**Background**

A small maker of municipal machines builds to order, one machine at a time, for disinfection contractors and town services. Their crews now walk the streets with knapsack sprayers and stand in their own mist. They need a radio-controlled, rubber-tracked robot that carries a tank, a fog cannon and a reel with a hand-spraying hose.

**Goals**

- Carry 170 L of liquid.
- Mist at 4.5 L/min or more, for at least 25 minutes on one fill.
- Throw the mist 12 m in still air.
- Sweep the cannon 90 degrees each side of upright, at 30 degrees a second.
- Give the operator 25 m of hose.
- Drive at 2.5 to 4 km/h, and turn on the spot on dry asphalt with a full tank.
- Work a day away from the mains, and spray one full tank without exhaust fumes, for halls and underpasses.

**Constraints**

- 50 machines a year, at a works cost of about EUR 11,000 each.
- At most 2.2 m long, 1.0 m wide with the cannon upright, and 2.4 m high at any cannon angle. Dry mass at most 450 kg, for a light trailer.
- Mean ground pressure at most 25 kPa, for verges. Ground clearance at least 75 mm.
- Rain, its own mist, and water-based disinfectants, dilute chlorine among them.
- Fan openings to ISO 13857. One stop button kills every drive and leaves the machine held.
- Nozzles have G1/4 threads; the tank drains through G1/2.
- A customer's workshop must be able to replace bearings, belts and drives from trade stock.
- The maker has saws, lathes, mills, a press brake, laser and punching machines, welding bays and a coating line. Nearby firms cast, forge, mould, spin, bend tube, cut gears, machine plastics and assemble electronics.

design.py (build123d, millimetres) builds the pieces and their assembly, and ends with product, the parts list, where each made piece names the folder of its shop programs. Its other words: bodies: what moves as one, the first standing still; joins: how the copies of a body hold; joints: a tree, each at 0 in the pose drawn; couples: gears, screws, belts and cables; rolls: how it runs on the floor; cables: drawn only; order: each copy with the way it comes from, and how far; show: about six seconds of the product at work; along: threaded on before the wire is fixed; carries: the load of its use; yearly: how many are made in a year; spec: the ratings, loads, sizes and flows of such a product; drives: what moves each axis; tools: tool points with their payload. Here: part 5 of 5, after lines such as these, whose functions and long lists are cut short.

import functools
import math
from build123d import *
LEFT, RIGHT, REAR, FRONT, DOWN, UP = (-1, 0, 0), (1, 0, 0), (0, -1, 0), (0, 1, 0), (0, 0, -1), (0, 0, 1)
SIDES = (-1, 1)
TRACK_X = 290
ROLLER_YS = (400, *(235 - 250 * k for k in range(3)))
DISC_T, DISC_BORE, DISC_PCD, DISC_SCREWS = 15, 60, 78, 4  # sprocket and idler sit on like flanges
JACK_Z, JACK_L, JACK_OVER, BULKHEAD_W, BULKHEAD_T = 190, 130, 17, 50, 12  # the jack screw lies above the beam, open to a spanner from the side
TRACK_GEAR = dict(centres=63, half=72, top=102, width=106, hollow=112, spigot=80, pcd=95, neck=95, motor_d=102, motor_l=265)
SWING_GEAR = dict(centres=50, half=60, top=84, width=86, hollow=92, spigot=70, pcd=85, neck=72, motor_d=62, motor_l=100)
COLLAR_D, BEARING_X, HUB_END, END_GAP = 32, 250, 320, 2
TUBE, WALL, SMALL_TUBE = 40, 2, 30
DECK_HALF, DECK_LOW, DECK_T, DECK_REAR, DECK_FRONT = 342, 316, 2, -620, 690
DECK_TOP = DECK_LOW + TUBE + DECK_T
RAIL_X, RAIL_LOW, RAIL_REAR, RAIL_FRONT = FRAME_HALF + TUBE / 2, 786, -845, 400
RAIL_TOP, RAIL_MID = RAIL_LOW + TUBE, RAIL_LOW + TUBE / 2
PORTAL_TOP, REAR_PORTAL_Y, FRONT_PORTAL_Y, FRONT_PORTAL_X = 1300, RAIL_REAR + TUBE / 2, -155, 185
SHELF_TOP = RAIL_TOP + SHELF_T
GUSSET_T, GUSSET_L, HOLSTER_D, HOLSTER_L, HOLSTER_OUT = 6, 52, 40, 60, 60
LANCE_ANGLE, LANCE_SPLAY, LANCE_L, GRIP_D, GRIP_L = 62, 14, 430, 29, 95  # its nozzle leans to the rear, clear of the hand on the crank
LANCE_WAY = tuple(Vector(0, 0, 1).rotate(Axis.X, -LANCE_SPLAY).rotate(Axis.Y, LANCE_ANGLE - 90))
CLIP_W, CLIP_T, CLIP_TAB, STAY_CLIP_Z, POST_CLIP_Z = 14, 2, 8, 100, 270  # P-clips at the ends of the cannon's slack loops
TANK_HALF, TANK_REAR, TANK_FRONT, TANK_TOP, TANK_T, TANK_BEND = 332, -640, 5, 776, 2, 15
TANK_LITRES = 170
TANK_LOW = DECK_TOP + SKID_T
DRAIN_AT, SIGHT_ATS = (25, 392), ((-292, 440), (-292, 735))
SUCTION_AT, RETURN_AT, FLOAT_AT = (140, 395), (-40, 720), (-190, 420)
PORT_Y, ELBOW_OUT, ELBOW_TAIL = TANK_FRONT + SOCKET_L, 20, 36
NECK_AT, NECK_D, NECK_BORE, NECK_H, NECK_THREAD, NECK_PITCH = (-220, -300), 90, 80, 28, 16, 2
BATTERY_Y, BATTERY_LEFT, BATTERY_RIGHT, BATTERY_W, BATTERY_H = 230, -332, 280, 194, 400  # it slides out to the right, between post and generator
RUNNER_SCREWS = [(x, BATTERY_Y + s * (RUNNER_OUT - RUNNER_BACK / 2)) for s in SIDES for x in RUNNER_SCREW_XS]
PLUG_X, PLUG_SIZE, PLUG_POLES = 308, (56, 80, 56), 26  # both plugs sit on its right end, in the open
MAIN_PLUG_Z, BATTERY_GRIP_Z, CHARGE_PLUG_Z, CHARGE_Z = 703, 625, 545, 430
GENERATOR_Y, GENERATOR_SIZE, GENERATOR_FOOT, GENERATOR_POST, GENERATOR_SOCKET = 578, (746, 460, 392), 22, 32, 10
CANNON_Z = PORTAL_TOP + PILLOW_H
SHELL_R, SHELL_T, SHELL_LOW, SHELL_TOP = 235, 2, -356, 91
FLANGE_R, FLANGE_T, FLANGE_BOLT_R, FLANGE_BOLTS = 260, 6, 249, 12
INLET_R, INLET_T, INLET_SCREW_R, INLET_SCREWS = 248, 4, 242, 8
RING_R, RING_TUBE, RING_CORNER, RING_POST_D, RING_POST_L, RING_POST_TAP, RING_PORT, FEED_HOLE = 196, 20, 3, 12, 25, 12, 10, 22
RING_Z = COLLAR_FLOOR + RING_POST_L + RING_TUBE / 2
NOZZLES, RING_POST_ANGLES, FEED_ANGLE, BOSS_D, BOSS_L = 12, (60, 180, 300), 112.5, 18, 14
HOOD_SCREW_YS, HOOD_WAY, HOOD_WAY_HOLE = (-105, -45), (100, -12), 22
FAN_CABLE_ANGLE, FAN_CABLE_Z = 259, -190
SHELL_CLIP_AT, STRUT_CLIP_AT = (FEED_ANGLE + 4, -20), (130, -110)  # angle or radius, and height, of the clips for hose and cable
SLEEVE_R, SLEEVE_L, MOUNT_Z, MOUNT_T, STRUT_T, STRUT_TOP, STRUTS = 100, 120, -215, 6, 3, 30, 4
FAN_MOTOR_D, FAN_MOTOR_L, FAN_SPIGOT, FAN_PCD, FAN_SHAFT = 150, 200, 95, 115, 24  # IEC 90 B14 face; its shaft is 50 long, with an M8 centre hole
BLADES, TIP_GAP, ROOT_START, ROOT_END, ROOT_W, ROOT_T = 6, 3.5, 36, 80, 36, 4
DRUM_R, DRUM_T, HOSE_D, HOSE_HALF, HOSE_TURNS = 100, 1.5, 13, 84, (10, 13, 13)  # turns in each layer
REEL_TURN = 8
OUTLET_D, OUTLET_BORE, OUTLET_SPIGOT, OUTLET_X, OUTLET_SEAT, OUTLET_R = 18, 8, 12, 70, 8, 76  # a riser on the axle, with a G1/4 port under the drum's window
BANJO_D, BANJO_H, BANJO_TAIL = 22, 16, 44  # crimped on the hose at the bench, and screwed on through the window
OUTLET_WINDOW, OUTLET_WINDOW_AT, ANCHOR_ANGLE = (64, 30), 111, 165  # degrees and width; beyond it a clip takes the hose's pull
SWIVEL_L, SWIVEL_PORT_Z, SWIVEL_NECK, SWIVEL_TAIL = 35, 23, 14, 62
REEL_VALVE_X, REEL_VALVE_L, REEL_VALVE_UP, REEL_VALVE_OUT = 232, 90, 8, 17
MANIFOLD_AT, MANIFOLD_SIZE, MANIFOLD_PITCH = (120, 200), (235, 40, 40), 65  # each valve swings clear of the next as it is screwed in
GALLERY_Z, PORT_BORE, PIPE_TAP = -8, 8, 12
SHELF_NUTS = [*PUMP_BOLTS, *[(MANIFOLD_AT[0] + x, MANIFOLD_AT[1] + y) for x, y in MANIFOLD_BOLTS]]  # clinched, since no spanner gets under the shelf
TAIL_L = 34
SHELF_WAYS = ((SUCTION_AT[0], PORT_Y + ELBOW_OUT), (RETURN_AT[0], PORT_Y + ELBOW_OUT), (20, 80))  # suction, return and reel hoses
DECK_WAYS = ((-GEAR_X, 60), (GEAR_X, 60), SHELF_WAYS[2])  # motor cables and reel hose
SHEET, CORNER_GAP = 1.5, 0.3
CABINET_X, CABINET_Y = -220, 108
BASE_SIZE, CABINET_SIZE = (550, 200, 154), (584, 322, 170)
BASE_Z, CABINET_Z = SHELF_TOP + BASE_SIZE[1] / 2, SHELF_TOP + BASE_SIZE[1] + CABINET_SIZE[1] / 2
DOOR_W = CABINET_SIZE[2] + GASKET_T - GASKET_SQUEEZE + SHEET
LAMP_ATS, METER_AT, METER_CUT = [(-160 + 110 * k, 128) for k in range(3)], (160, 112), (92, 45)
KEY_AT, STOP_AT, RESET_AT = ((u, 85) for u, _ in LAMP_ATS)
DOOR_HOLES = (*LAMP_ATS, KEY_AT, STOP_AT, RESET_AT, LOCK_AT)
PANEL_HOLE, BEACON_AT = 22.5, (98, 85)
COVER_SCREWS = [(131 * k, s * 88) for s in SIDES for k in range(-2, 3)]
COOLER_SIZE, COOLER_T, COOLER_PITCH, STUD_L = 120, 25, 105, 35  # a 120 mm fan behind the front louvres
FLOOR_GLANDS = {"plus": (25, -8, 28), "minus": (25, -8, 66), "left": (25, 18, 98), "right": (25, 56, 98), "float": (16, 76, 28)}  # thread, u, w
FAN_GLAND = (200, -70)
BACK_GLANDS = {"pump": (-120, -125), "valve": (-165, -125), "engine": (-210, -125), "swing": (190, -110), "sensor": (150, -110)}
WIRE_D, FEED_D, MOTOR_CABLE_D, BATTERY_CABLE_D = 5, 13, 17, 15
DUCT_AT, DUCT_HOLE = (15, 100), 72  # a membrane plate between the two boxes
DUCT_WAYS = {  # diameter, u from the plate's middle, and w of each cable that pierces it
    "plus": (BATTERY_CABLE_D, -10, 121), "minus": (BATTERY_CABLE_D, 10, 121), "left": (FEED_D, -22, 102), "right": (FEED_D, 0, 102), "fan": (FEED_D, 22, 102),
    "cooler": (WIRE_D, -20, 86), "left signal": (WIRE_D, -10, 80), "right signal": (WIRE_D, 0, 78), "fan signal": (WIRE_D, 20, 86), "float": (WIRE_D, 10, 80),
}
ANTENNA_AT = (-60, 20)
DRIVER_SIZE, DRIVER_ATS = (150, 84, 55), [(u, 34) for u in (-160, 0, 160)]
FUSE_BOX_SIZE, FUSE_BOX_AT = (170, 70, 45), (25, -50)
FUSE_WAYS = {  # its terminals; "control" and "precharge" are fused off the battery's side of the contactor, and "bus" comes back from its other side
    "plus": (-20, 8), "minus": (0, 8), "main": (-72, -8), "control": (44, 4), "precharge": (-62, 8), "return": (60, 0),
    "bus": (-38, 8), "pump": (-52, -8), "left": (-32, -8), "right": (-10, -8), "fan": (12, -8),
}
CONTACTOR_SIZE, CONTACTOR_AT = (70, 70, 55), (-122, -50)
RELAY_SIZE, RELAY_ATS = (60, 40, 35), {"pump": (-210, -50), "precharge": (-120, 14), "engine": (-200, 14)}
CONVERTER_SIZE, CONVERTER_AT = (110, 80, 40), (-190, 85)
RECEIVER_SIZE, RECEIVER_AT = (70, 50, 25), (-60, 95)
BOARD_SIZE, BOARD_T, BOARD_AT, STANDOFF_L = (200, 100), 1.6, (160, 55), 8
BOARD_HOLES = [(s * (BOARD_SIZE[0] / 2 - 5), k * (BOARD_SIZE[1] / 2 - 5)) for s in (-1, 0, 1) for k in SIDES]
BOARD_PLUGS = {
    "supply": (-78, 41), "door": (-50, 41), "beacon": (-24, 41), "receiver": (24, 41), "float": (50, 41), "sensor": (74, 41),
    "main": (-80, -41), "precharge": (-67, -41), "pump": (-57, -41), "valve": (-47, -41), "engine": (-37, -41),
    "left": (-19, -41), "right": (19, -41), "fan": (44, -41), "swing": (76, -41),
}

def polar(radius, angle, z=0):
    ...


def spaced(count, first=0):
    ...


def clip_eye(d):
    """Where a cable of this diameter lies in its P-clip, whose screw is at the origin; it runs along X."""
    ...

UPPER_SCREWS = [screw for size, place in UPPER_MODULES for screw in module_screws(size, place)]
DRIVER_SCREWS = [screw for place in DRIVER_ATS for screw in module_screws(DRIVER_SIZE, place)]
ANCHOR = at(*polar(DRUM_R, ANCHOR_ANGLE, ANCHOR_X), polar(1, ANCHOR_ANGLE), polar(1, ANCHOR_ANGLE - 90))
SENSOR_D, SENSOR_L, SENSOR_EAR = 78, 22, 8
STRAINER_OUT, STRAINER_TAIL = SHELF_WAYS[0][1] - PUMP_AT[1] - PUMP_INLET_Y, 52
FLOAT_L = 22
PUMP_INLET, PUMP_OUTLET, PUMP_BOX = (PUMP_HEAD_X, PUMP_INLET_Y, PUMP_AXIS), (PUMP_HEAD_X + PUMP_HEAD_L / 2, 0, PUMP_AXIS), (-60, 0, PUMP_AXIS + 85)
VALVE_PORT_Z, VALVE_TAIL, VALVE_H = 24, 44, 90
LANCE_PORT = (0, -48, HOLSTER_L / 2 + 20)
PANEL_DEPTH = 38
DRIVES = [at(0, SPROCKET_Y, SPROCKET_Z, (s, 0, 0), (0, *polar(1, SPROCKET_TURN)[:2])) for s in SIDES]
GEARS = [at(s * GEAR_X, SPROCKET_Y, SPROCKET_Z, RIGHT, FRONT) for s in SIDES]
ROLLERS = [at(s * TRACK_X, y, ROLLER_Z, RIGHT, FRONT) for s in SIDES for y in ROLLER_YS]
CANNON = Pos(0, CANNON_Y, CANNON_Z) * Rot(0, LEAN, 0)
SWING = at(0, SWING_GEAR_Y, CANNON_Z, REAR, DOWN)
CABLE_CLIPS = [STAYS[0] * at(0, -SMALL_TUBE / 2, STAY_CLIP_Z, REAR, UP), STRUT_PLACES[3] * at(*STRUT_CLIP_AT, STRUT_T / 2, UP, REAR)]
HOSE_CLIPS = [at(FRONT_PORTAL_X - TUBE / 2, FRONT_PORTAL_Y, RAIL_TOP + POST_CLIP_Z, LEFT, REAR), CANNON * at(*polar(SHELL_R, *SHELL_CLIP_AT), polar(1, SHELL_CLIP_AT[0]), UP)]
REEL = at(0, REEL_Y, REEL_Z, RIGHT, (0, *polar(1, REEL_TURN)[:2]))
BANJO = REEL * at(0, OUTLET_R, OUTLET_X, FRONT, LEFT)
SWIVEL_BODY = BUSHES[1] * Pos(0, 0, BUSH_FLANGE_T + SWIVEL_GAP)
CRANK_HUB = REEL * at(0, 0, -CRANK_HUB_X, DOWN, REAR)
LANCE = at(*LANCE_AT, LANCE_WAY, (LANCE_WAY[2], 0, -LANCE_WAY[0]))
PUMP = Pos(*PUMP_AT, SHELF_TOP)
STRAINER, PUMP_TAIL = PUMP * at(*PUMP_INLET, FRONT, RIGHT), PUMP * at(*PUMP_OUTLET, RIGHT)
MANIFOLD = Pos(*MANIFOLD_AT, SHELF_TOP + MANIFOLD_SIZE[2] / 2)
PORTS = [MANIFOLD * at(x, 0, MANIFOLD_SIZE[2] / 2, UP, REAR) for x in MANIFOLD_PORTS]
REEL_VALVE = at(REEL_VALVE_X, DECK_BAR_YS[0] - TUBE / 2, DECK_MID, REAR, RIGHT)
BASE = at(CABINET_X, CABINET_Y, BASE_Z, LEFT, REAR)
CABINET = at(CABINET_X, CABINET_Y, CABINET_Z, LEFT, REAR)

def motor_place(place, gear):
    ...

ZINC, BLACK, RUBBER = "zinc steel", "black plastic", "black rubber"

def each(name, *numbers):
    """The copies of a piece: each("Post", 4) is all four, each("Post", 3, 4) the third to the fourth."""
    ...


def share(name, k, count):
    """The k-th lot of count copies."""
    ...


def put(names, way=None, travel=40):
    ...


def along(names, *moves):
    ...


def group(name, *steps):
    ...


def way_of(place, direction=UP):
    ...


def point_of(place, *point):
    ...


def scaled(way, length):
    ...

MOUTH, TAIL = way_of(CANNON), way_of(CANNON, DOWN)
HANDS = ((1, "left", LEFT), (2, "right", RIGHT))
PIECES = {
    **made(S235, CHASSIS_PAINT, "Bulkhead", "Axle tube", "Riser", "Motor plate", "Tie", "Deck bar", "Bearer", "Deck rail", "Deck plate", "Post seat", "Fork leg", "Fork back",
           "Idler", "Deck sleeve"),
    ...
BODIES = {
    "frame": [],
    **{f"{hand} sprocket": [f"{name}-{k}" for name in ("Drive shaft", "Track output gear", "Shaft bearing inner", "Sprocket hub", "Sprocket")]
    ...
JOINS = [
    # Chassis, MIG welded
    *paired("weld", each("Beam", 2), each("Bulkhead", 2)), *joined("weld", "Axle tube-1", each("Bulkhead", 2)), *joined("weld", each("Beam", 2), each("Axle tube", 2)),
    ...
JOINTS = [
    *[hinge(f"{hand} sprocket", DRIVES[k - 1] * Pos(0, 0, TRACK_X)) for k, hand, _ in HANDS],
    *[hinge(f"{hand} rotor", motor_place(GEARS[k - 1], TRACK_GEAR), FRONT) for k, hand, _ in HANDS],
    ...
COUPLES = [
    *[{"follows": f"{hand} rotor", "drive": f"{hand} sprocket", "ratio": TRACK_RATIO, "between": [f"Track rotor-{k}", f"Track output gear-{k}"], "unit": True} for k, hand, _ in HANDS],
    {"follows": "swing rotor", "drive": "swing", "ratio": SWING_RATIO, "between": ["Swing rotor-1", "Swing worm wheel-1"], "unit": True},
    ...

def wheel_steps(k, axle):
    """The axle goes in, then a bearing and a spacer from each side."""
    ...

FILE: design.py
def track_steps(k, out):
    inward, idler, tooth = scaled(out, -1), len(ROLLERS) + k, way_of(DRIVES[k - 1], RIGHT)
    rollers = range((k - 1) * len(ROLLER_YS) + 1, k * len(ROLLER_YS) + 1)
    return [
        along([f"Track {part}-{k}" for part in ("gearbox", "output gear", "stator", "rotor")], scaled(inward, 6), (0, 600, 0)),
        group(f"shaft {k}", put(f"Drive shaft-{k}"), put([f"Shaft bearing inner-{k}", f"Shaft bearing outer-{k}"], out, 90), put(f"Key-{2 * k - 1}", tooth, 15)),
        put(f"@shaft {k}", out, 320), put(f"Bearing carrier-{k}", out, 200), put(share("Carrier screw", k, 4), out), put(f"Key-{2 * k}", tooth, 15),
        put(f"Sprocket hub-{k}", out, 150), along(f"Sprocket-{k}", scaled(out, HUB_END - TRACK_X + DISC_T / 2 + 1), (0, 300, 0)),
        put(share("Sprocket screw", k, DISC_SCREWS), out),
        put(f"End washer-{2 * k - 1}", out), put(f"End bolt-{2 * k - 1}", out), put(f"End washer-{2 * k}", inward), put(f"End bolt-{2 * k}", inward),
        group(f"jack {k}", put(f"Jack screw-{k}"), put(f"Jack nut-{k}", REAR, JACK_L)), put(f"@jack {k}", FRONT, JACK_L),
        *[step for n in rollers for step in (group(f"roller {n}", put(f"Roller-{n}"), *wheel_steps(n, f"Roller axle-{n}")), put(f"@roller {n}", DOWN, 70),
                                             put(f"Axle bolt-{2 * n - 1}", LEFT, 25), put(f"Axle bolt-{2 * n}", RIGHT, 25))],
        group(f"idler {k}", put(f"Idler hub-{k}"), put(f"Idler-{k}", out, 60), put(share("Idler screw", k, DISC_SCREWS), out), *wheel_steps(idler, f"Idler axle-{k}"),
              group(f"fork {k}", put(f"Fork back-{k}"), put(f"Fork leg-{2 * k - 1}", LEFT), put(f"Fork leg-{2 * k}", RIGHT)),
              put(f"@fork {k}", FRONT, 280), put(f"Axle bolt-{2 * idler - 1}", out), put(f"Axle bolt-{2 * idler}", inward)),
        put(f"@idler {k}", REAR, 320), put(share("Fork shim", k, 2), DOWN, 90),
        {"put": [f"Belt-{k}"], "in_place": "wound"},  # it is endless, and is levered on from the side with the jack screw slack and the idler's axle unbolted
        *[put(share(name, n, 2), way, 20) for n, way in ((2 * k - 1, LEFT), (2 * k, RIGHT)) for name in ("Fork washer", "Fork bolt")],
    ]


def radial(angle):
    return way_of(CANNON, polar(1, angle))


ORDER = [
    # Chassis
    put("Beam-1"), put(each("Axle tube", 2), UP), put("Beam-2", DOWN), put(each("Bulkhead", 2), UP, 80),
    put([*each("Riser", 2), *each("Motor plate", 2)], UP, 100), put(each("Tie", 2), FRONT, 240), put(each("Bearer", 3), UP), put("Deck rail-1", LEFT),
    put(each("Deck bar", 3), UP, 60), put("Deck rail-2", RIGHT), put(each("Post seat", 4), DOWN),
    put(each("Deck sleeve", 12), UP, 50), put(each("Post sleeve", 2), LEFT, 50), put(each("Post sleeve", 3, 4), RIGHT, 50),
    group("deck plate", put("Deck plate-1"), put(each("Runner nut", len(RUNNER_SCREWS)), DOWN)), put("@deck plate", UP), put(each("Rivet nut", 2), RIGHT),
    put(each("Axle tube plug", 2), LEFT), put(each("Axle tube plug", 3, 4), RIGHT), put(["Rail plug-1", "Rail plug-3"], REAR), put(["Rail plug-2", "Rail plug-4"], FRONT),
    put([*each("Grommet", 3), *each("Runner", 2)], UP), *[put(each(name, len(RUNNER_SCREWS)), UP) for name in ("Runner sleeve", "Runner washer", "Runner screw")],
    # Generator, while its nuts are open from below; then the running gear
    put(["Generator frame-1", "Generator casing-1", "Generator panel-1", "Fuel tank-1"], UP, 500), put(each("Deck nut", 4), DOWN, 20),
    *[step for k, _, out in HANDS for step in track_steps(k, out)],
    group("bumper", put("Bumper-1"), put([*each("Bumper sleeve", 4), "Reel post-1"], UP), put("Cradle-1", UP)),
    put("@bumper", REAR, 300), put(each("Bumper bolt", 4), UP, 100), put(each("Bumper nut", 4), DOWN, 20), put("Reel valve-1", REAR), put(each("Valve screw", 2), REAR),
    # Tank
    group("tank", put("Tank floor-1"), put(each("Skid", 2), DOWN), put("Tank rear-1", UP), put("Baffle-1", UP, 420), put("Tank front-1", FRONT), put("Tank roof-1", UP),
          put(each("Socket", 5), FRONT), put("Socket-6", REAR), put("Neck-1", UP), put(["Rubbing strip-1", "Drain plug-1"], REAR),
          put([*each("Elbow", 3), "Suction elbow-1", "Float switch-1"], FRONT, 110), put("Filler cap-1", UP)),
    put("@tank", UP, 100), put(each("Tank bolt", 4), DOWN, 60),
    # Cabinet
    group("door", put("Door-1"), put("Gasket-1", RIGHT), put([*each("Lamp", 3), "Key switch-1", "Stop button-1", "Reset button-1", "Meter-1"], LEFT, 60),
          put(["Latch housing-1", "Door knob-1"], LEFT), put(each("Panel nut", len(DOOR_HOLES)), RIGHT, 50), put("Latch cam-1", RIGHT), put("Cam screw-1", RIGHT)),
    group("cover", put("Driver cover-1"), put("Cover seal-1", RIGHT)),
    group("cabinet", put("Driver box-1"), put(each("Cooler stud", 4), FRONT), put(each("Clinch nut", 4), UP, 20), put("Cover frame-1", LEFT), put("Cabinet-1", UP), put("Keeper-1", LEFT),
          along("Cooler-1", (0, -STUD_L, 0), (-200, 0, 0)), put(each("Cooler nut", 4), REAR, 20),
          *[put(names, way) for k, way in ((1, FRONT), (2, REAR)) for names in (f"Filter frame-{k}", f"Filter mat-{k}", f"Louvre panel-{k}", share("Louvre screw", k, 4))],
          put(each("Standoff", len(BOARD_HOLES)), RIGHT, 20), put("Duct seal-1", UP),
          put(["Small gland-1", *each("Motor gland", 4)], DOWN), put(["Small gland nut-1", *each("Motor gland nut", 4)], UP, 20),
          put([*each("Small gland", 2, 6), "Motor gland-5", "Antenna-1"], RIGHT), put(each("Small gland nut", 2, 7), LEFT),
          along("Motor gland nut-5", (-20, 0, 0), (0, 0, 30), (-200, 0, 0)),  # over the cover frame
          put("Beacon-1", UP, 60), put(f"Panel nut-{len(DOOR_HOLES) + 1}", DOWN, 45),
          put([*each("Motor driver", 3), "Fuse box-1", "Contactor-1", *each("Relay", 3), "Converter-1", "Receiver-1", "Control board-1"], LEFT, 200),
          put(each("Module screw", len(DRIVER_SCREWS + UPPER_SCREWS)), RIGHT), put(each("Board screw", len(BOARD_HOLES)), LEFT),
          put("@cover", LEFT), put(each("Cover screw", len(COVER_SCREWS)), LEFT), put("@door", LEFT, 80),  # with its latch turned open
          *[put([f"Door leaf-{k}", f"Wall leaf-{k}"], REAR, 50) for k in (1, 2)], put(each("Hinge screw", 4), LEFT), put(each("Hinge screw", 5, 8), REAR)),
    # Upper frame, with what stands on its shelf
    group("upper frame", put("Top rail-1"), put(each("Cross bar", 2), RIGHT), put("Top rail-2", RIGHT), put(each("Post", 4), DOWN), put(each("Brace", 2), REAR),
          put("Shelf-1", UP), put(each("Portal post", 4), UP), put(["Rear portal bar-1", "Front portal bar-1"], UP), put(each("Stay", 2), REAR, 60),
          put(each("Wide sleeve", 2), LEFT, 50), put(each("Wide sleeve", 3, 4), RIGHT, 50), put(each("Post sleeve", 5, 8), UP, 50),
          put("Swing plate-1", FRONT), put("Lug-1", UP), put("Gusset-1", REAR), put("Holster-1", REAR), put(each("Rivet nut", 3, 4), UP), put(each("Buffer", 2), UP),
          put(["Rail plug-5", "Rail plug-7"], REAR), put(["Rail plug-6", "Rail plug-8"], FRONT), put([*each("Shelf grommet", 3), "Plate grommet-1"], UP),
          put(each("Shelf nut", len(SHELF_NUTS)), DOWN), put("@cabinet", UP, 600), put(each("Cabinet screw", 4), DOWN),
          group("pump", put("Pump-1"), put("Strainer-1", FRONT), put("Hose tail-4", RIGHT)), put("@pump", UP, 100), put("Manifold-1", UP, 100),
          put([*each("Pump screw", 4), *each("Manifold screw", 2)], UP, 60),
          put("Cable clip-1", FRONT), put("Clip screw-1", FRONT), put("Hose clip-1", LEFT), put("Clip screw-2", LEFT),
          put("Hose tail-2", RIGHT), put("Plug-1", LEFT), put("Regulator-1", UP), put("Ring valve-1", UP), put(["Hose tail-3", "Gauge-1"], UP)),
    put("@upper frame", UP, 520), put(each("Post shim", 4), REAR, 70),
    *[step for k, _, out in HANDS for step in (put(share("Post washer", k, 2), out), put(share("Post bolt", k, 2), out, 120), along(share("Post nut", k, 2), scaled(out, -170), (0, 0, -300)))],
    # Battery, from the right, as it is changed
    put("Battery-1", RIGHT, 760), put(each("Battery washer", 2), RIGHT), put(each("Battery bolt", 2), RIGHT),
    # Cannon; the impeller is balanced on an arbor before it goes in
    group("impeller", put("Fan hub-1"), put(each("Blade", BLADES), TAIL), *[put(each(name, 2 * BLADES), TAIL) for name in ("Limiter", "Blade washer", "Blade screw")]),
    group("nozzle ring", put("Nozzle ring-1"), put(each("Boss", NOZZLES), MOUTH), put([f"Boss-{NOZZLES + 1}", *each("Ring post", 3)], TAIL),
          put(each("Nozzle", NOZZLES), MOUTH), put("Hose tail-1", TAIL)),
    group("cone", put("Cone-1"), put("Cone flange-1", TAIL), put("Collar-1", MOUTH), put("Mouth grille-1", MOUTH), put("@nozzle ring", MOUTH, 90),
          *[along(f"Ring screw-{k}", scaled(TAIL, 16), scaled(radial(angle), 100)) for k, angle in enumerate(RING_POST_ANGLES, 1)]),
    group("motor bed", put("Sleeve-1"), put("Motor mount-1", TAIL), *[put(f"Strut-{k}", radial(angle)) for k, angle in enumerate(spaced(STRUTS), 1)]),
    group("cannon", put("Shell-1"), put("Trunnion pad-1", REAR), put("Trunnion pad-2", FRONT), put("Rear trunnion-1", REAR), put("Front trunnion-1", FRONT), put("Stop arm-1", FRONT, 200),
          put("@motor bed", MOUTH, 340), put("Flange-1", MOUTH), put("Inlet ring-1", TAIL), put("Grommet-4", radial(FAN_CABLE_ANGLE)),
          put("Cable clip-2", radial(180)), put("Strut screw-1", radial(180)), put("Strut nut-1", radial(0)),
          put("Hose clip-2", radial(SHELL_CLIP_AT[0])), put("Clip screw-3", radial(SHELL_CLIP_AT[0])),
          put(["Fan stator-1", "Fan rotor-1"], MOUTH, 400), put(each("Fan motor screw", 4), TAIL), put("Fan key-1", radial(0), 15), put("@impeller", TAIL, 150),
          put("Fan washer-1", TAIL), put("Fan bolt-1", TAIL), put("Guard-1", TAIL), put(each("Guard screw", INLET_SCREWS), TAIL),
          put("@cone", MOUTH), put(each("Flange washer", FLANGE_BOLTS), MOUTH), put(each("Flange bolt", FLANGE_BOLTS), MOUTH),
          *[step for k in (1, 2) for step in (group(f"handle {k}", put(f"Handle-{k}"), put(share("Handle nut", k, 2), TAIL)), put(f"@handle {k}", MOUTH))],
          put(each("Handle lock nut", 4), TAIL, 16),
          put(["Pillow block-1", "Pillow insert-1"], REAR, 60), put(["Pillow block-2", "Pillow insert-2"], FRONT, 160), put(each("Insert screw", 2), MOUTH),
          put("Swing spacer-1", FRONT, 120), put("Key-5", radial(180), 15), put("Magnet-1", FRONT)),
    put("@cannon", UP, 600), put(each("Pillow bolt", 2), UP, 80), along(each("Pillow bolt", 3, 4), (0, 0, 80), (0, 1100, 0)),
    along(each("Pillow nut", 2), (0, 0, -30), (0, -250, 0)), along(each("Pillow nut", 3, 4), (0, 0, -30), (0, 1100, 0)),
    group("swing drive", put([f"Swing {part}-1" for part in ("gearbox", "worm wheel", "stator", "rotor")]), put("Torque arm-1", REAR), put(each("Torque arm screw", 4), REAR)),
    put("@swing drive", FRONT, 160), put("Torque bolt-1", FRONT),
    put("Circlip-1", FRONT), put("Angle sensor-1", FRONT), put(each("Sensor screw", 2), FRONT),
    group("hood", put("Hood-1"), put("Hood back-1", REAR)), put("@hood", UP, 280), put(each("Hood screw", 2), LEFT), put(each("Hood screw", 3, 4), RIGHT),
    # Reel and lance
    group("reel", put("Reel axle-1"), put("Outlet-1", way_of(BANJO)), put("Drum-1", LEFT, 320),
          put("Cheek-1", LEFT, 70), put("Cheek-2", RIGHT, 70), put("Cheek boss-1", LEFT, 70), put("Cheek boss-2", RIGHT, 70), put("Rim-1", LEFT), put("Rim-2", RIGHT),
          put(["Banjo-1", "Banjo screw-1"], way_of(BANJO), 120),
          along("Hose clip-3", scaled(way_of(REEL * ANCHOR), 20), scaled(LEFT, 40), scaled(way_of(REEL * ANCHOR), 120)), put("Clip screw-4", way_of(REEL * ANCHOR), 120)),
    along("@reel", (0, 0, 40), (0, -400, 0)), put("Bush-1", LEFT), put("Bush-2", RIGHT), put(each("Bush screw", 2), LEFT),
    put(["Swivel spindle-1", "Swivel body-1"], RIGHT), put("Swivel stay-1", DOWN, 60), put(each("Bush screw", 3, 4), RIGHT), put("Drag washer-1", LEFT),
    group("crank", put("Crank hub-1"), put("Crank arm-1", LEFT), put("Crank handle-1", LEFT)), put("@crank", LEFT), put("Crank screw-1", way_of(CRANK_HUB, LEFT)),
    put("Lance-1", LANCE_WAY, LANCE_L + HOLSTER_L),
]


# ==== Cables and hoses
# Runs are tied to the frame every 200 mm and hoses have crimped ferrules or clips, which are not drawn

def laid(corners, radius):
    """The nearest corner's number, the point and the direction, along a run whose corners are rounded to this radius, or to what its straights leave."""
    points = [Vector(corner) for corner in corners]
    ways = [(b - a).normalized() for a, b in zip(points, points[1:])]
    lengths = [(b - a).length for a, b in zip(points, points[1:])]
    cuts = [0, *(radius * math.tan(math.radians(a.get_angle(b)) / 2) for a, b in zip(ways, ways[1:])), 0]
    room = [1, *(min(1, length / max(a + b, 1e-9)) for length, a, b in zip(lengths, cuts, cuts[1:])), 1]
    cuts = [cut * min(a, b) for cut, a, b in zip(cuts, room, room[1:])]
    run = []
    for k, way in enumerate(ways):
        for corner, point in ((k, points[k] + way * cuts[k]), (k + 1, points[k + 1] - way * cuts[k + 1])):
            if not run or (point - Vector(run[-1][1])).length > 1:
                run.append([corner, [round(v, 2) for v in point], [round(v, 4) for v in way]])
    return run


def cable(d, *corners, finish=RUBBER, bend=4, cannon=(), door=()):
    """Corners on the frame and, from the middle of a slack loop, corners that move with the cannon or the door; bend is the radius in diameters."""
    run = laid([*corners, *cannon, *door], bend * d)
    moving = "cannon" if cannon else "door"
    return {"d": d, "finish": finish, "through": [["frame" if corner < len(corners) else moving, point, way] for corner, point, way in run]}


def on_cannon(*corners):
    return [point_of(CANNON, *corner) for corner in corners]


def in_clip(clip, d, *alongs):
    """Corners on the line through a P-clip's eye."""
    return [point_of(clip, along, *clip_eye(d)) for along in alongs]


def upper(*corners):
    return [point_of(CABINET, *corner) for corner in corners]


def lower(*corners):
    return [point_of(BASE, *corner) for corner in corners]


def terminal(size, place, du, dv=0):
    return place[0] + du, place[1] + dv, SHEET + size[2]


def plug(name):
    return BOARD_AT[0] + BOARD_PLUGS[name][0], BOARD_AT[1] + BOARD_PLUGS[name][1], STANDOFF_L + BOARD_T


def lifted(point, w):
    return (*point[:2], w)


def jumper(a, b, w, d=WIRE_D):
    """From one terminal to another, at the height w over the back wall."""
    return cable(d, *upper(a, lifted(a, w), lifted(b, w), b))


def to_duct(name, start, lane=None):
    """From a terminal in the upper box to the mouth of this cable's way through the membrane plate."""
    _, du, w = DUCT_WAYS[name]
    return upper(start, lifted(start, lane or w), (DUCT_AT[0] + du, 40 - CABINET_SIZE[1] / 2, w))


def under_duct(name, v):
    _, du, w = DUCT_WAYS[name]
    return DUCT_AT[0] + du, v, w


def to_driver(name, source, k, du, lane=None):
    end = driver(k, du)
    turn, over = under_duct(name, end[1]), lifted(end, DUCT_WAYS[name][2])
    return cable(DUCT_WAYS[name][0], *to_duct(name, source, lane), *lower(*([turn] if turn != over else []), over, end))


def from_battery(name, k):
    """One pole, from the plug on the battery's right end, behind the battery and up through both boxes."""
    z = MAIN_PLUG_Z + k * PLUG_POLES / 2
    foot = under_gland(name, z)
    return cable(BATTERY_CABLE_D, (PLUG_X, BATTERY_Y - PLUG_SIZE[1] / 2, z), (PLUG_X, *foot[1:]), foot,
                 *lower(in_floor_gland(name, -66), under_duct(name, 10)), *reversed(to_duct(name, fuse(name))))


def in_floor_gland(name, v):
    return FLOOR_GLANDS[name][1], v, FLOOR_GLANDS[name][2]


def under_gland(name, z):
    return (*point_of(BASE, *in_floor_gland(name, 0))[:2], z)


def through_back(name, start, w):
    """From a terminal to a gland in the back wall, and out of it."""
    return upper(start, lifted(start, w), (*BACK_GLANDS[name], w), (*BACK_GLANDS[name], -70))


def fuse(name):
    return terminal(FUSE_BOX_SIZE, FUSE_BOX_AT, *FUSE_WAYS[name])


def contactor(du, dv=0):
    return terminal(CONTACTOR_SIZE, CONTACTOR_AT, du, dv)


def relay(name, du):
    return terminal(RELAY_SIZE, RELAY_ATS[name], du)


def converter(du):
    return terminal(CONVERTER_SIZE, CONVERTER_AT, du)


def driver(k, du):
    return terminal(DRIVER_SIZE, DRIVER_ATS[k], du)


def behind_door(place, du=0):
    return place[0] + du, place[1], DOOR_W - PANEL_DEPTH


def to_door(k, start, end):
    """The k-th wire of the door's loom, which is tied each side of a slack bow along the hinge."""
    du, dw = (WIRE_D + 1) * (k % 3), (WIRE_D + 1) * (k // 3)
    low, w = -135, 100 + dw
    box = upper(start, lifted(start, w), (200, low + du, w), (275 - du, low + du, w), (275 - du, -75, w), (170 - du, -20, w + 10))
    return cable(WIRE_D, *box, door=upper((240 - du, 10, w + 25), (240 - du, 48 - du, w + 25), (end[0], 48 - du, w + 8), lifted(end, w + 8), end))


def on_door(a, b, w=112):
    return cable(WIRE_D, door=upper(a, lifted(a, w), lifted(b, w), b))


def to_track_motor(k, *corners):
    x, y = DECK_WAYS[k]
    end = point_of(motor_place(GEARS[k], TRACK_GEAR), 0, 0, TRACK_GEAR["motor_l"])
    return [*corners, (x, y, DECK_TOP + 60), (x, y, end[2]), end]


def reel_winding():
    through = [["reel", list(point_of(BANJO, BANJO_TAIL, 0, BANJO_H / 2)), list(way_of(BANJO, RIGHT))]]
    turn_backs, first = (OUTLET_X, -HOSE_HALF, HOSE_HALF, -HOSE_HALF), ANCHOR_ANGLE
    for layer, turns in enumerate(HOSE_TURNS):
        last = layer == len(HOSE_TURNS) - 1
        radius, count = DRUM_R + clip_eye(HOSE_D)[1] + (HOSE_D + CLIP_T) * layer, 8 * turns
        sweep_angle = 360 * turns + (180 - REEL_TURN - first if last else 0)
        for k in range(count + last):
            angle, across = first + sweep_angle * k / count, turn_backs[layer] + (turn_backs[layer + 1] - turn_backs[layer]) * k / count
            through.append(["reel", list(point_of(REEL, *polar(radius, angle, across))), list(way_of(REEL, polar(1, angle + 90)))])
    return through


WHITE_HOSE, GREY_HOSE = "#e6e6e6 plastic", "#505050 plastic"
PORT_TAILS = [point_of(port, VALVE_TAIL, 0, VALVE_PORT_Z) for port in PORTS]
PUMP_OUT, PUMP_LEAD = point_of(PUMP_TAIL, 0, 0, TAIL_L), point_of(PUMP, *PUMP_BOX)
SUCTION_TOP = (*SHELF_WAYS[0], SUCTION_AT[1] + ELBOW_TAIL)
MANIFOLD_IN = point_of(MANIFOLD, MANIFOLD_SIZE[0] / 2 + TAIL_L, 0, GALLERY_Z)
REEL_TAIL = point_of(PORTS[0], 0, 0, TAIL_L)
VALVE_IN, VALVE_OUT = (point_of(REEL_VALVE, s * REEL_VALVE_L / 2, REEL_VALVE_UP, REEL_VALVE_OUT) for s in SIDES)
SWIVEL_IN = point_of(SWIVEL_BODY, 0, -SWIVEL_TAIL, SWIVEL_PORT_Z)
ENGINE_STOP = (CABINET_X + 70, GENERATOR_Y - GENERATOR_SIZE[1] / 2 + 64, DECK_TOP + GENERATOR_FOOT + GENERATOR_SIZE[2])
RING_INLET_Z = RING_Z - RING_TUBE / 2 - BOSS_L - TAIL_L

SWING_LEAD = point_of(motor_place(SWING, SWING_GEAR), 0, 0, 0.86 * SWING_GEAR["motor_l"])
SWING_WAY, SENSOR_WAY = (HOOD_WAY[0] + 2.6, HOOD_WAY[1]), (HOOD_WAY[0] - 4, HOOD_WAY[1])
SWING_LEAD_WAY = (Vector(*SWING_WAY, SWING_LEAD[2]) - Vector(SWING_LEAD)).normalized()
FAN_LEAD_X, LOOP_YS = -RAIL_X + TUBE / 2 + 10, (REAR_PORTAL_Y + 42, FRONT_PORTAL_Y - 52)  # the slack loops hang between barrel and portals

WINDING = reel_winding()
WINDING_END = WINDING[-1][1]

POWER = [
    cable(18, (PLUG_X, GENERATOR_Y - GENERATOR_SIZE[1] / 2 - GENERATOR_SOCKET, CHARGE_Z), (PLUG_X, BATTERY_Y, CHARGE_Z), (PLUG_X, BATTERY_Y, CHARGE_PLUG_Z - PLUG_SIZE[2] / 2)),
    from_battery("plus", 1), from_battery("minus", -1),
    jumper(fuse("main"), contactor(-20, -8), 108, BATTERY_CABLE_D), jumper(contactor(16, 8), fuse("bus"), 126, BATTERY_CABLE_D),
    jumper(fuse("precharge"), relay("precharge", 18), 80), jumper(relay("precharge", 6), contactor(2, 6), 84), jumper(fuse("pump"), relay("pump", 16), 140, 8),
    to_driver("left", fuse("left"), 0, 55), to_driver("right", fuse("right"), 1, DUCT_AT[0]), to_driver("fan", fuse("fan"), 2, -36),
    cable(MOTOR_CABLE_D, *to_track_motor(0, *lower(driver(0, 10), lifted(driver(0, 10), 130), (-60, 20, 135), in_floor_gland("left", -50)), under_gland("left", 520))),
    cable(MOTOR_CABLE_D, *to_track_motor(1, *lower(driver(1, 62), lifted(driver(1, 62), 126), in_floor_gland("right", -60)), under_gland("right", 640), (-240, 80, 590))),
    cable(MOTOR_CABLE_D, *lower(driver(2, FAN_GLAND[0] - DRIVER_ATS[2][0]), (FAN_GLAND[0], DRIVER_ATS[2][1], 112), (*FAN_GLAND, 112), (*FAN_GLAND, -80)),
          (CABINET_X + 80, -215, 860), (FAN_LEAD_X, -215, RAIL_MID), (FAN_LEAD_X, REAR_PORTAL_Y + 30, RAIL_MID),
          *in_clip(CABLE_CLIPS[0], MOTOR_CABLE_D, 55 - STAY_CLIP_Z, 70), (0, LOOP_YS[0], CANNON_Z - 335),
          cannon=[(70, LOOP_YS[0], CANNON_Z - 170), *on_cannon(polar(SHELL_R + 58, FAN_CABLE_ANGLE, FAN_CABLE_Z), polar(SHELL_R - 20, FAN_CABLE_ANGLE, FAN_CABLE_Z)),
                  *in_clip(CABLE_CLIPS[1], MOTOR_CABLE_D, STRUT_CLIP_AT[1] - FAN_CABLE_Z, -65), *on_cannon(polar(FAN_MOTOR_D / 2, FAN_CABLE_ANGLE, STRUT_CLIP_AT[1] + 65))]),
    cable(8, *through_back("pump", relay("pump", -16), 76), (*PUMP_LEAD[:2], CABINET_Z + BACK_GLANDS["pump"][1]), PUMP_LEAD),
    cable(8, *through_back("swing", plug("swing"), 60), (*SWING_WAY, 1120), (*SWING_WAY, SWING_LEAD[2]), Vector(SWING_LEAD) + SWING_LEAD_WAY * SWING_GEAR["motor_d"] / 2),
]

SIGNALS = [
    to_door(0, fuse("control"), behind_door(KEY_AT, 4)), to_door(1, converter(-40), behind_door(KEY_AT, -4)), to_door(2, fuse("return"), behind_door(METER_AT, 10)),
    to_door(3, plug("main"), behind_door(STOP_AT, 4)), to_door(4, contactor(26), behind_door(STOP_AT, -4)), to_door(5, plug("door"), behind_door(LAMP_ATS[2], 4)),
    *[on_door(behind_door(b, -4), behind_door(a, 4)) for a, b in zip(LAMP_ATS, LAMP_ATS[1:])],
    on_door(behind_door(LAMP_ATS[2]), behind_door(RESET_AT)), on_door(behind_door(KEY_AT), behind_door(METER_AT, -10), 96),
    jumper(converter(42), plug("supply"), 64), *[jumper(plug(name), relay(name, -4), w) for name, w in (("precharge", 66), ("engine", 92), ("pump", 148))],
    cable(WIRE_D, *to_duct("cooler", converter(20), 76), *lower(under_duct("cooler", 70), (-200, 40, 124), (SHEET + COOLER_T - BASE_SIZE[0] / 2, 40, 124))),
    cable(WIRE_D, *through_back("engine", relay("engine", -18), 84), (*ENGINE_STOP[:2], SHELF_TOP + 40), ENGINE_STOP),
    cable(WIRE_D, *upper(plug("beacon"), lifted(plug("beacon"), 50), (BEACON_AT[0], 85, BEACON_AT[1]), (BEACON_AT[0], CABINET_SIZE[1] / 2 - PANEL_DEPTH, BEACON_AT[1]))),
    jumper(plug("receiver"), terminal(RECEIVER_SIZE, RECEIVER_AT, 18), 56), jumper(terminal(RECEIVER_SIZE, RECEIVER_AT, -18), (*ANTENNA_AT, 10), 50),
    to_driver("left signal", plug("left"), 0, 32, 70), to_driver("right signal", plug("right"), 1, -40, 78), to_driver("fan signal", plug("fan"), 2, -18, 86),
    cable(WIRE_D, *to_duct("float", plug("float"), 94), *lower(under_duct("float", 70), (36, -16, 78), in_floor_gland("float", -50)), under_gland("float", 500),
          (FLOAT_AT[0], PORT_Y + FLOAT_L + 24, FLOAT_AT[1]), (FLOAT_AT[0], PORT_Y + FLOAT_L, FLOAT_AT[1])),
    cable(WIRE_D, *through_back("sensor", plug("sensor"), 48), (*SENSOR_WAY, 1140), (*SENSOR_WAY, CANNON_Z), (SENSOR_D / 2 - 4, SENSOR_WAY[1], CANNON_Z)),
    cable(WIRE_D, *through_back("valve", plug("valve"), 152), point_of(PORTS[2], 0, 0, 200), point_of(PORTS[2], 0, 0, VALVE_H)),
]

HOSES = [
    cable(HOSE_D, *[(x, PORT_Y + ELBOW_OUT, z + k * ELBOW_TAIL) for (x, z), k in zip(SIGHT_ATS, (1, -1))], finish="clear"),
    cable(19, SUCTION_TOP, point_of(STRAINER, 0, STRAINER_TAIL, STRAINER_OUT), finish=GREY_HOSE),
    cable(HOSE_D, PUMP_OUT, (MANIFOLD_IN[0] + 55, *PUMP_OUT[1:]), (MANIFOLD_IN[0] + 55, *MANIFOLD_IN[1:]), MANIFOLD_IN, finish=WHITE_HOSE),
    cable(HOSE_D, PORT_TAILS[1], (PORT_TAILS[1][0], SHELF_WAYS[1][1], PORT_TAILS[1][2]), (*SHELF_WAYS[1], PORT_TAILS[1][2]), (*SHELF_WAYS[1], RETURN_AT[1] + ELBOW_TAIL), finish=WHITE_HOSE),
    cable(HOSE_D, PORT_TAILS[2], (PORT_TAILS[2][0], 100, PORT_TAILS[2][2]), *in_clip(HOSE_CLIPS[0], HOSE_D, -200, FRONT_PORTAL_Y - LOOP_YS[1]), (40, LOOP_YS[1], 960), finish=WHITE_HOSE,
          cannon=[(-150, LOOP_YS[1], 1080), *in_clip(HOSE_CLIPS[1], HOSE_D, -70, 25),
                  *on_cannon(polar(FLANGE_R + 12, FEED_ANGLE, 70), polar(FLANGE_R + 12, FEED_ANGLE, 140), polar(RING_R + 2, FEED_ANGLE, 560), polar(RING_R, FEED_ANGLE, RING_INLET_Z))]),
    cable(HOSE_D, REEL_TAIL, (*REEL_TAIL[:2], 960), (*SHELF_WAYS[2], 960), (*SHELF_WAYS[2], DECK_LOW - 18), (SHELF_WAYS[2][0], VALVE_IN[1], DECK_LOW - 18),
          (110, *VALVE_IN[1:]), VALVE_IN, finish=WHITE_HOSE),
    cable(HOSE_D, VALVE_OUT, (324, *VALVE_OUT[1:]), (334, -720, 335), (305, -785, 480), (215, -825, 720), (335, -830, 725), (385, -845, 560), (300, -875, 520),
          (SWIVEL_IN[0], SWIVEL_IN[1], 625), SWIVEL_IN, finish=WHITE_HOSE, bend=5),
    cable(HOSE_D, point_of(LANCE, *LANCE_PORT), point_of(LANCE, 0, LANCE_PORT[1] - 60, LANCE_PORT[2]), (-440, -970, 790), (-400, -935, 660), (-250, -925, 505),
          (-90, -925, 485), (*WINDING_END[:2], 620), WINDING_END, finish=WHITE_HOSE, bend=8),
    {"d": HOSE_D, "finish": WHITE_HOSE, "through": WINDING},
]

product = {
    "name": "Tracked mist sprayer robot",
    "yearly": 50,
    "pieces": PIECES,
    "bodies": BODIES,
    "joins": JOINS,
    "joints": JOINTS,
    "couples": COUPLES,
    "drives": [
        *[{"joint": f"{hand} sprocket", "by": [f"Track stator-{k}", f"Track rotor-{k}"], "rated": 129, "peak": 220, "speed": 600, "brake": True} for k, hand, _ in HANDS],
        # Swing: 0.16 N m x 600 x 0.45, and 60 N m at the bridge's limit, which the gearbox bears; a sweep takes 6 s, and the worm locks itself
        {"joint": "swing", "by": ["Swing stator-1", "Swing rotor-1"], "rated": 43, "peak": 60, "speed": 30},
        {"joint": "fan", "by": ["Fan stator-1", "Fan rotor-1"], "rated": 7.5, "peak": 14, "speed": 16800},
    ],
    "rolls": {"along": list(FRONT), "wheels": [["roller 2", "Roller-2"], ["roller 6", "Roller-6"]], "driven_by": "roller 2"},
    "tools": [
        {"on": "Nozzle ring-1", "at": list(point_of(CANNON, 0, 0, RING_Z)), "payload_kg": 0},
        {"on": "Tank floor-1", "at": [0, (TANK_REAR + TANK_FRONT) / 2, (TANK_LOW + TANK_TOP) / 2], "payload_kg": TANK_LITRES},
    ],
    "carries": [{"on": ["Tank floor-1"], "newtons": 10 * TANK_LITRES}],
    # Supply rails
    #   48 V unswitched: battery, charged by the generator (73 A, 2 x 16 mm2, plugged at both ends) -> two 50 mm2 rubber cables, good for 240 A -> 200 A main fuse
    #   24 V, 10 A: 10 A control fuse, ahead of the contactor -> main switch on the door -> battery meter and converter -> control board and the drivers' cooling fan
    #   5 V, 0.3 A: the board's regulator, for its controller, receiver and angle sensor
    #   SAFE, 24 V, 5.5 A peak: 24 V -> stop button -> all coils, both brakes, the drivers' enables, the ring valve and the H bridge
    #   48 V switched, 139 A and 198 A peak: on the reset button the board closes the precharge relay, and a second later the 200 A contactor -> branch fuses
    # Loads
    #   track motors, 37 A and 63 A peak: drivers 1 and 2, each on a 63 A fuse and 2 x 10 mm2; a 17 mm cable each, 3 x 10 mm2 with cores for Hall sensors and brake
    #   fan motor, 52 A: driver 3, likewise, with a slack loop under the rear trunnion; its 97 A peak flows only in the run-up, and the driver draws 58 A at most
    #   pump motor, 10 A: 15 A fuse and pump relay, 2 x 2.5 mm2;  swing motor, 2.6 A and 3.6 A peak: the board's H bridge, 2 x 1.5 mm2
    #   contactor, three relays, ring valve, beacon, door lamps and the two brakes (1 A together): the board's low-side switches
    #   drivers: direction and speed from the board, tacho and alarm back to it; tracks and fan have an enable each, so that it sprays standing on its brakes
    #   angle sensor, level switch, reset button and receiver: inputs of the board;  generator: the engine relay earths its ignition when it drops
    #   stop button pressed or main switch off: SAFE is dead, so contactor and precharge open, the drivers are disabled, the brakes drop and the engine stops
    "cables": POWER + SIGNALS + HOSES,
    "order": ORDER,
    "show": [
        {"move": {"left sprocket": -150, "right sprocket": -150, "swing": 25, "fan": 360}, "seconds": 1, "steady": True},
        {"move": {"left sprocket": -675, "right sprocket": -675, "swing": -70, "fan": 1620}, "seconds": 3.5, "steady": True},
        {"move": {"left sprocket": -1050, "right sprocket": -1050, "swing": 0, "fan": 2520}, "seconds": 2.5, "steady": True},
    ],
    "spec": {
        "grams": 400000,  # an estimate, dry: 360 kg of machine and a generator set of 40 kg
        "volts": 48,
        "watts": 3500,
        "mates": [["Socket-6", "G1/2"], ["Boss-1", "G1/4"]],
        "loads": [{"in": name, "bar": 20} for name in ("Manifold-1", "Nozzle ring-1", "Reel axle-1")],
        "flows": [
            {"of": "water", "bar": 0.05, "in": [*NECK_AT, TANK_TOP + 10], "out": [*SUCTION_TOP[:2], SUCTION_TOP[2] - 5], "bore": 9},
            {"of": "water", "bar": 20, "in": list(point_of(MANIFOLD, MANIFOLD_SIZE[0] / 2 + TAIL_L - 3, 0, GALLERY_Z)), "out": list(point_of(PORTS[2], VALVE_TAIL - 3, 0, VALVE_PORT_Z)), "bore": 5},
            {"of": "water", "bar": 20, "in": list(point_of(CANNON, *polar(RING_R, FEED_ANGLE, RING_INLET_Z + 3))),
             "out": list(point_of(CANNON, *polar(RING_R, 90 / NOZZLES, RING_Z + RING_TUBE / 2 + BOSS_L + 10))), "bore": 5},
            {"of": "water", "bar": 20, "in": [*SWIVEL_IN[:2], SWIVEL_IN[2] + 3], "out": list(point_of(BANJO, BANJO_TAIL - 3, 0, BANJO_H / 2)), "bore": 5},
        ],
    },
}
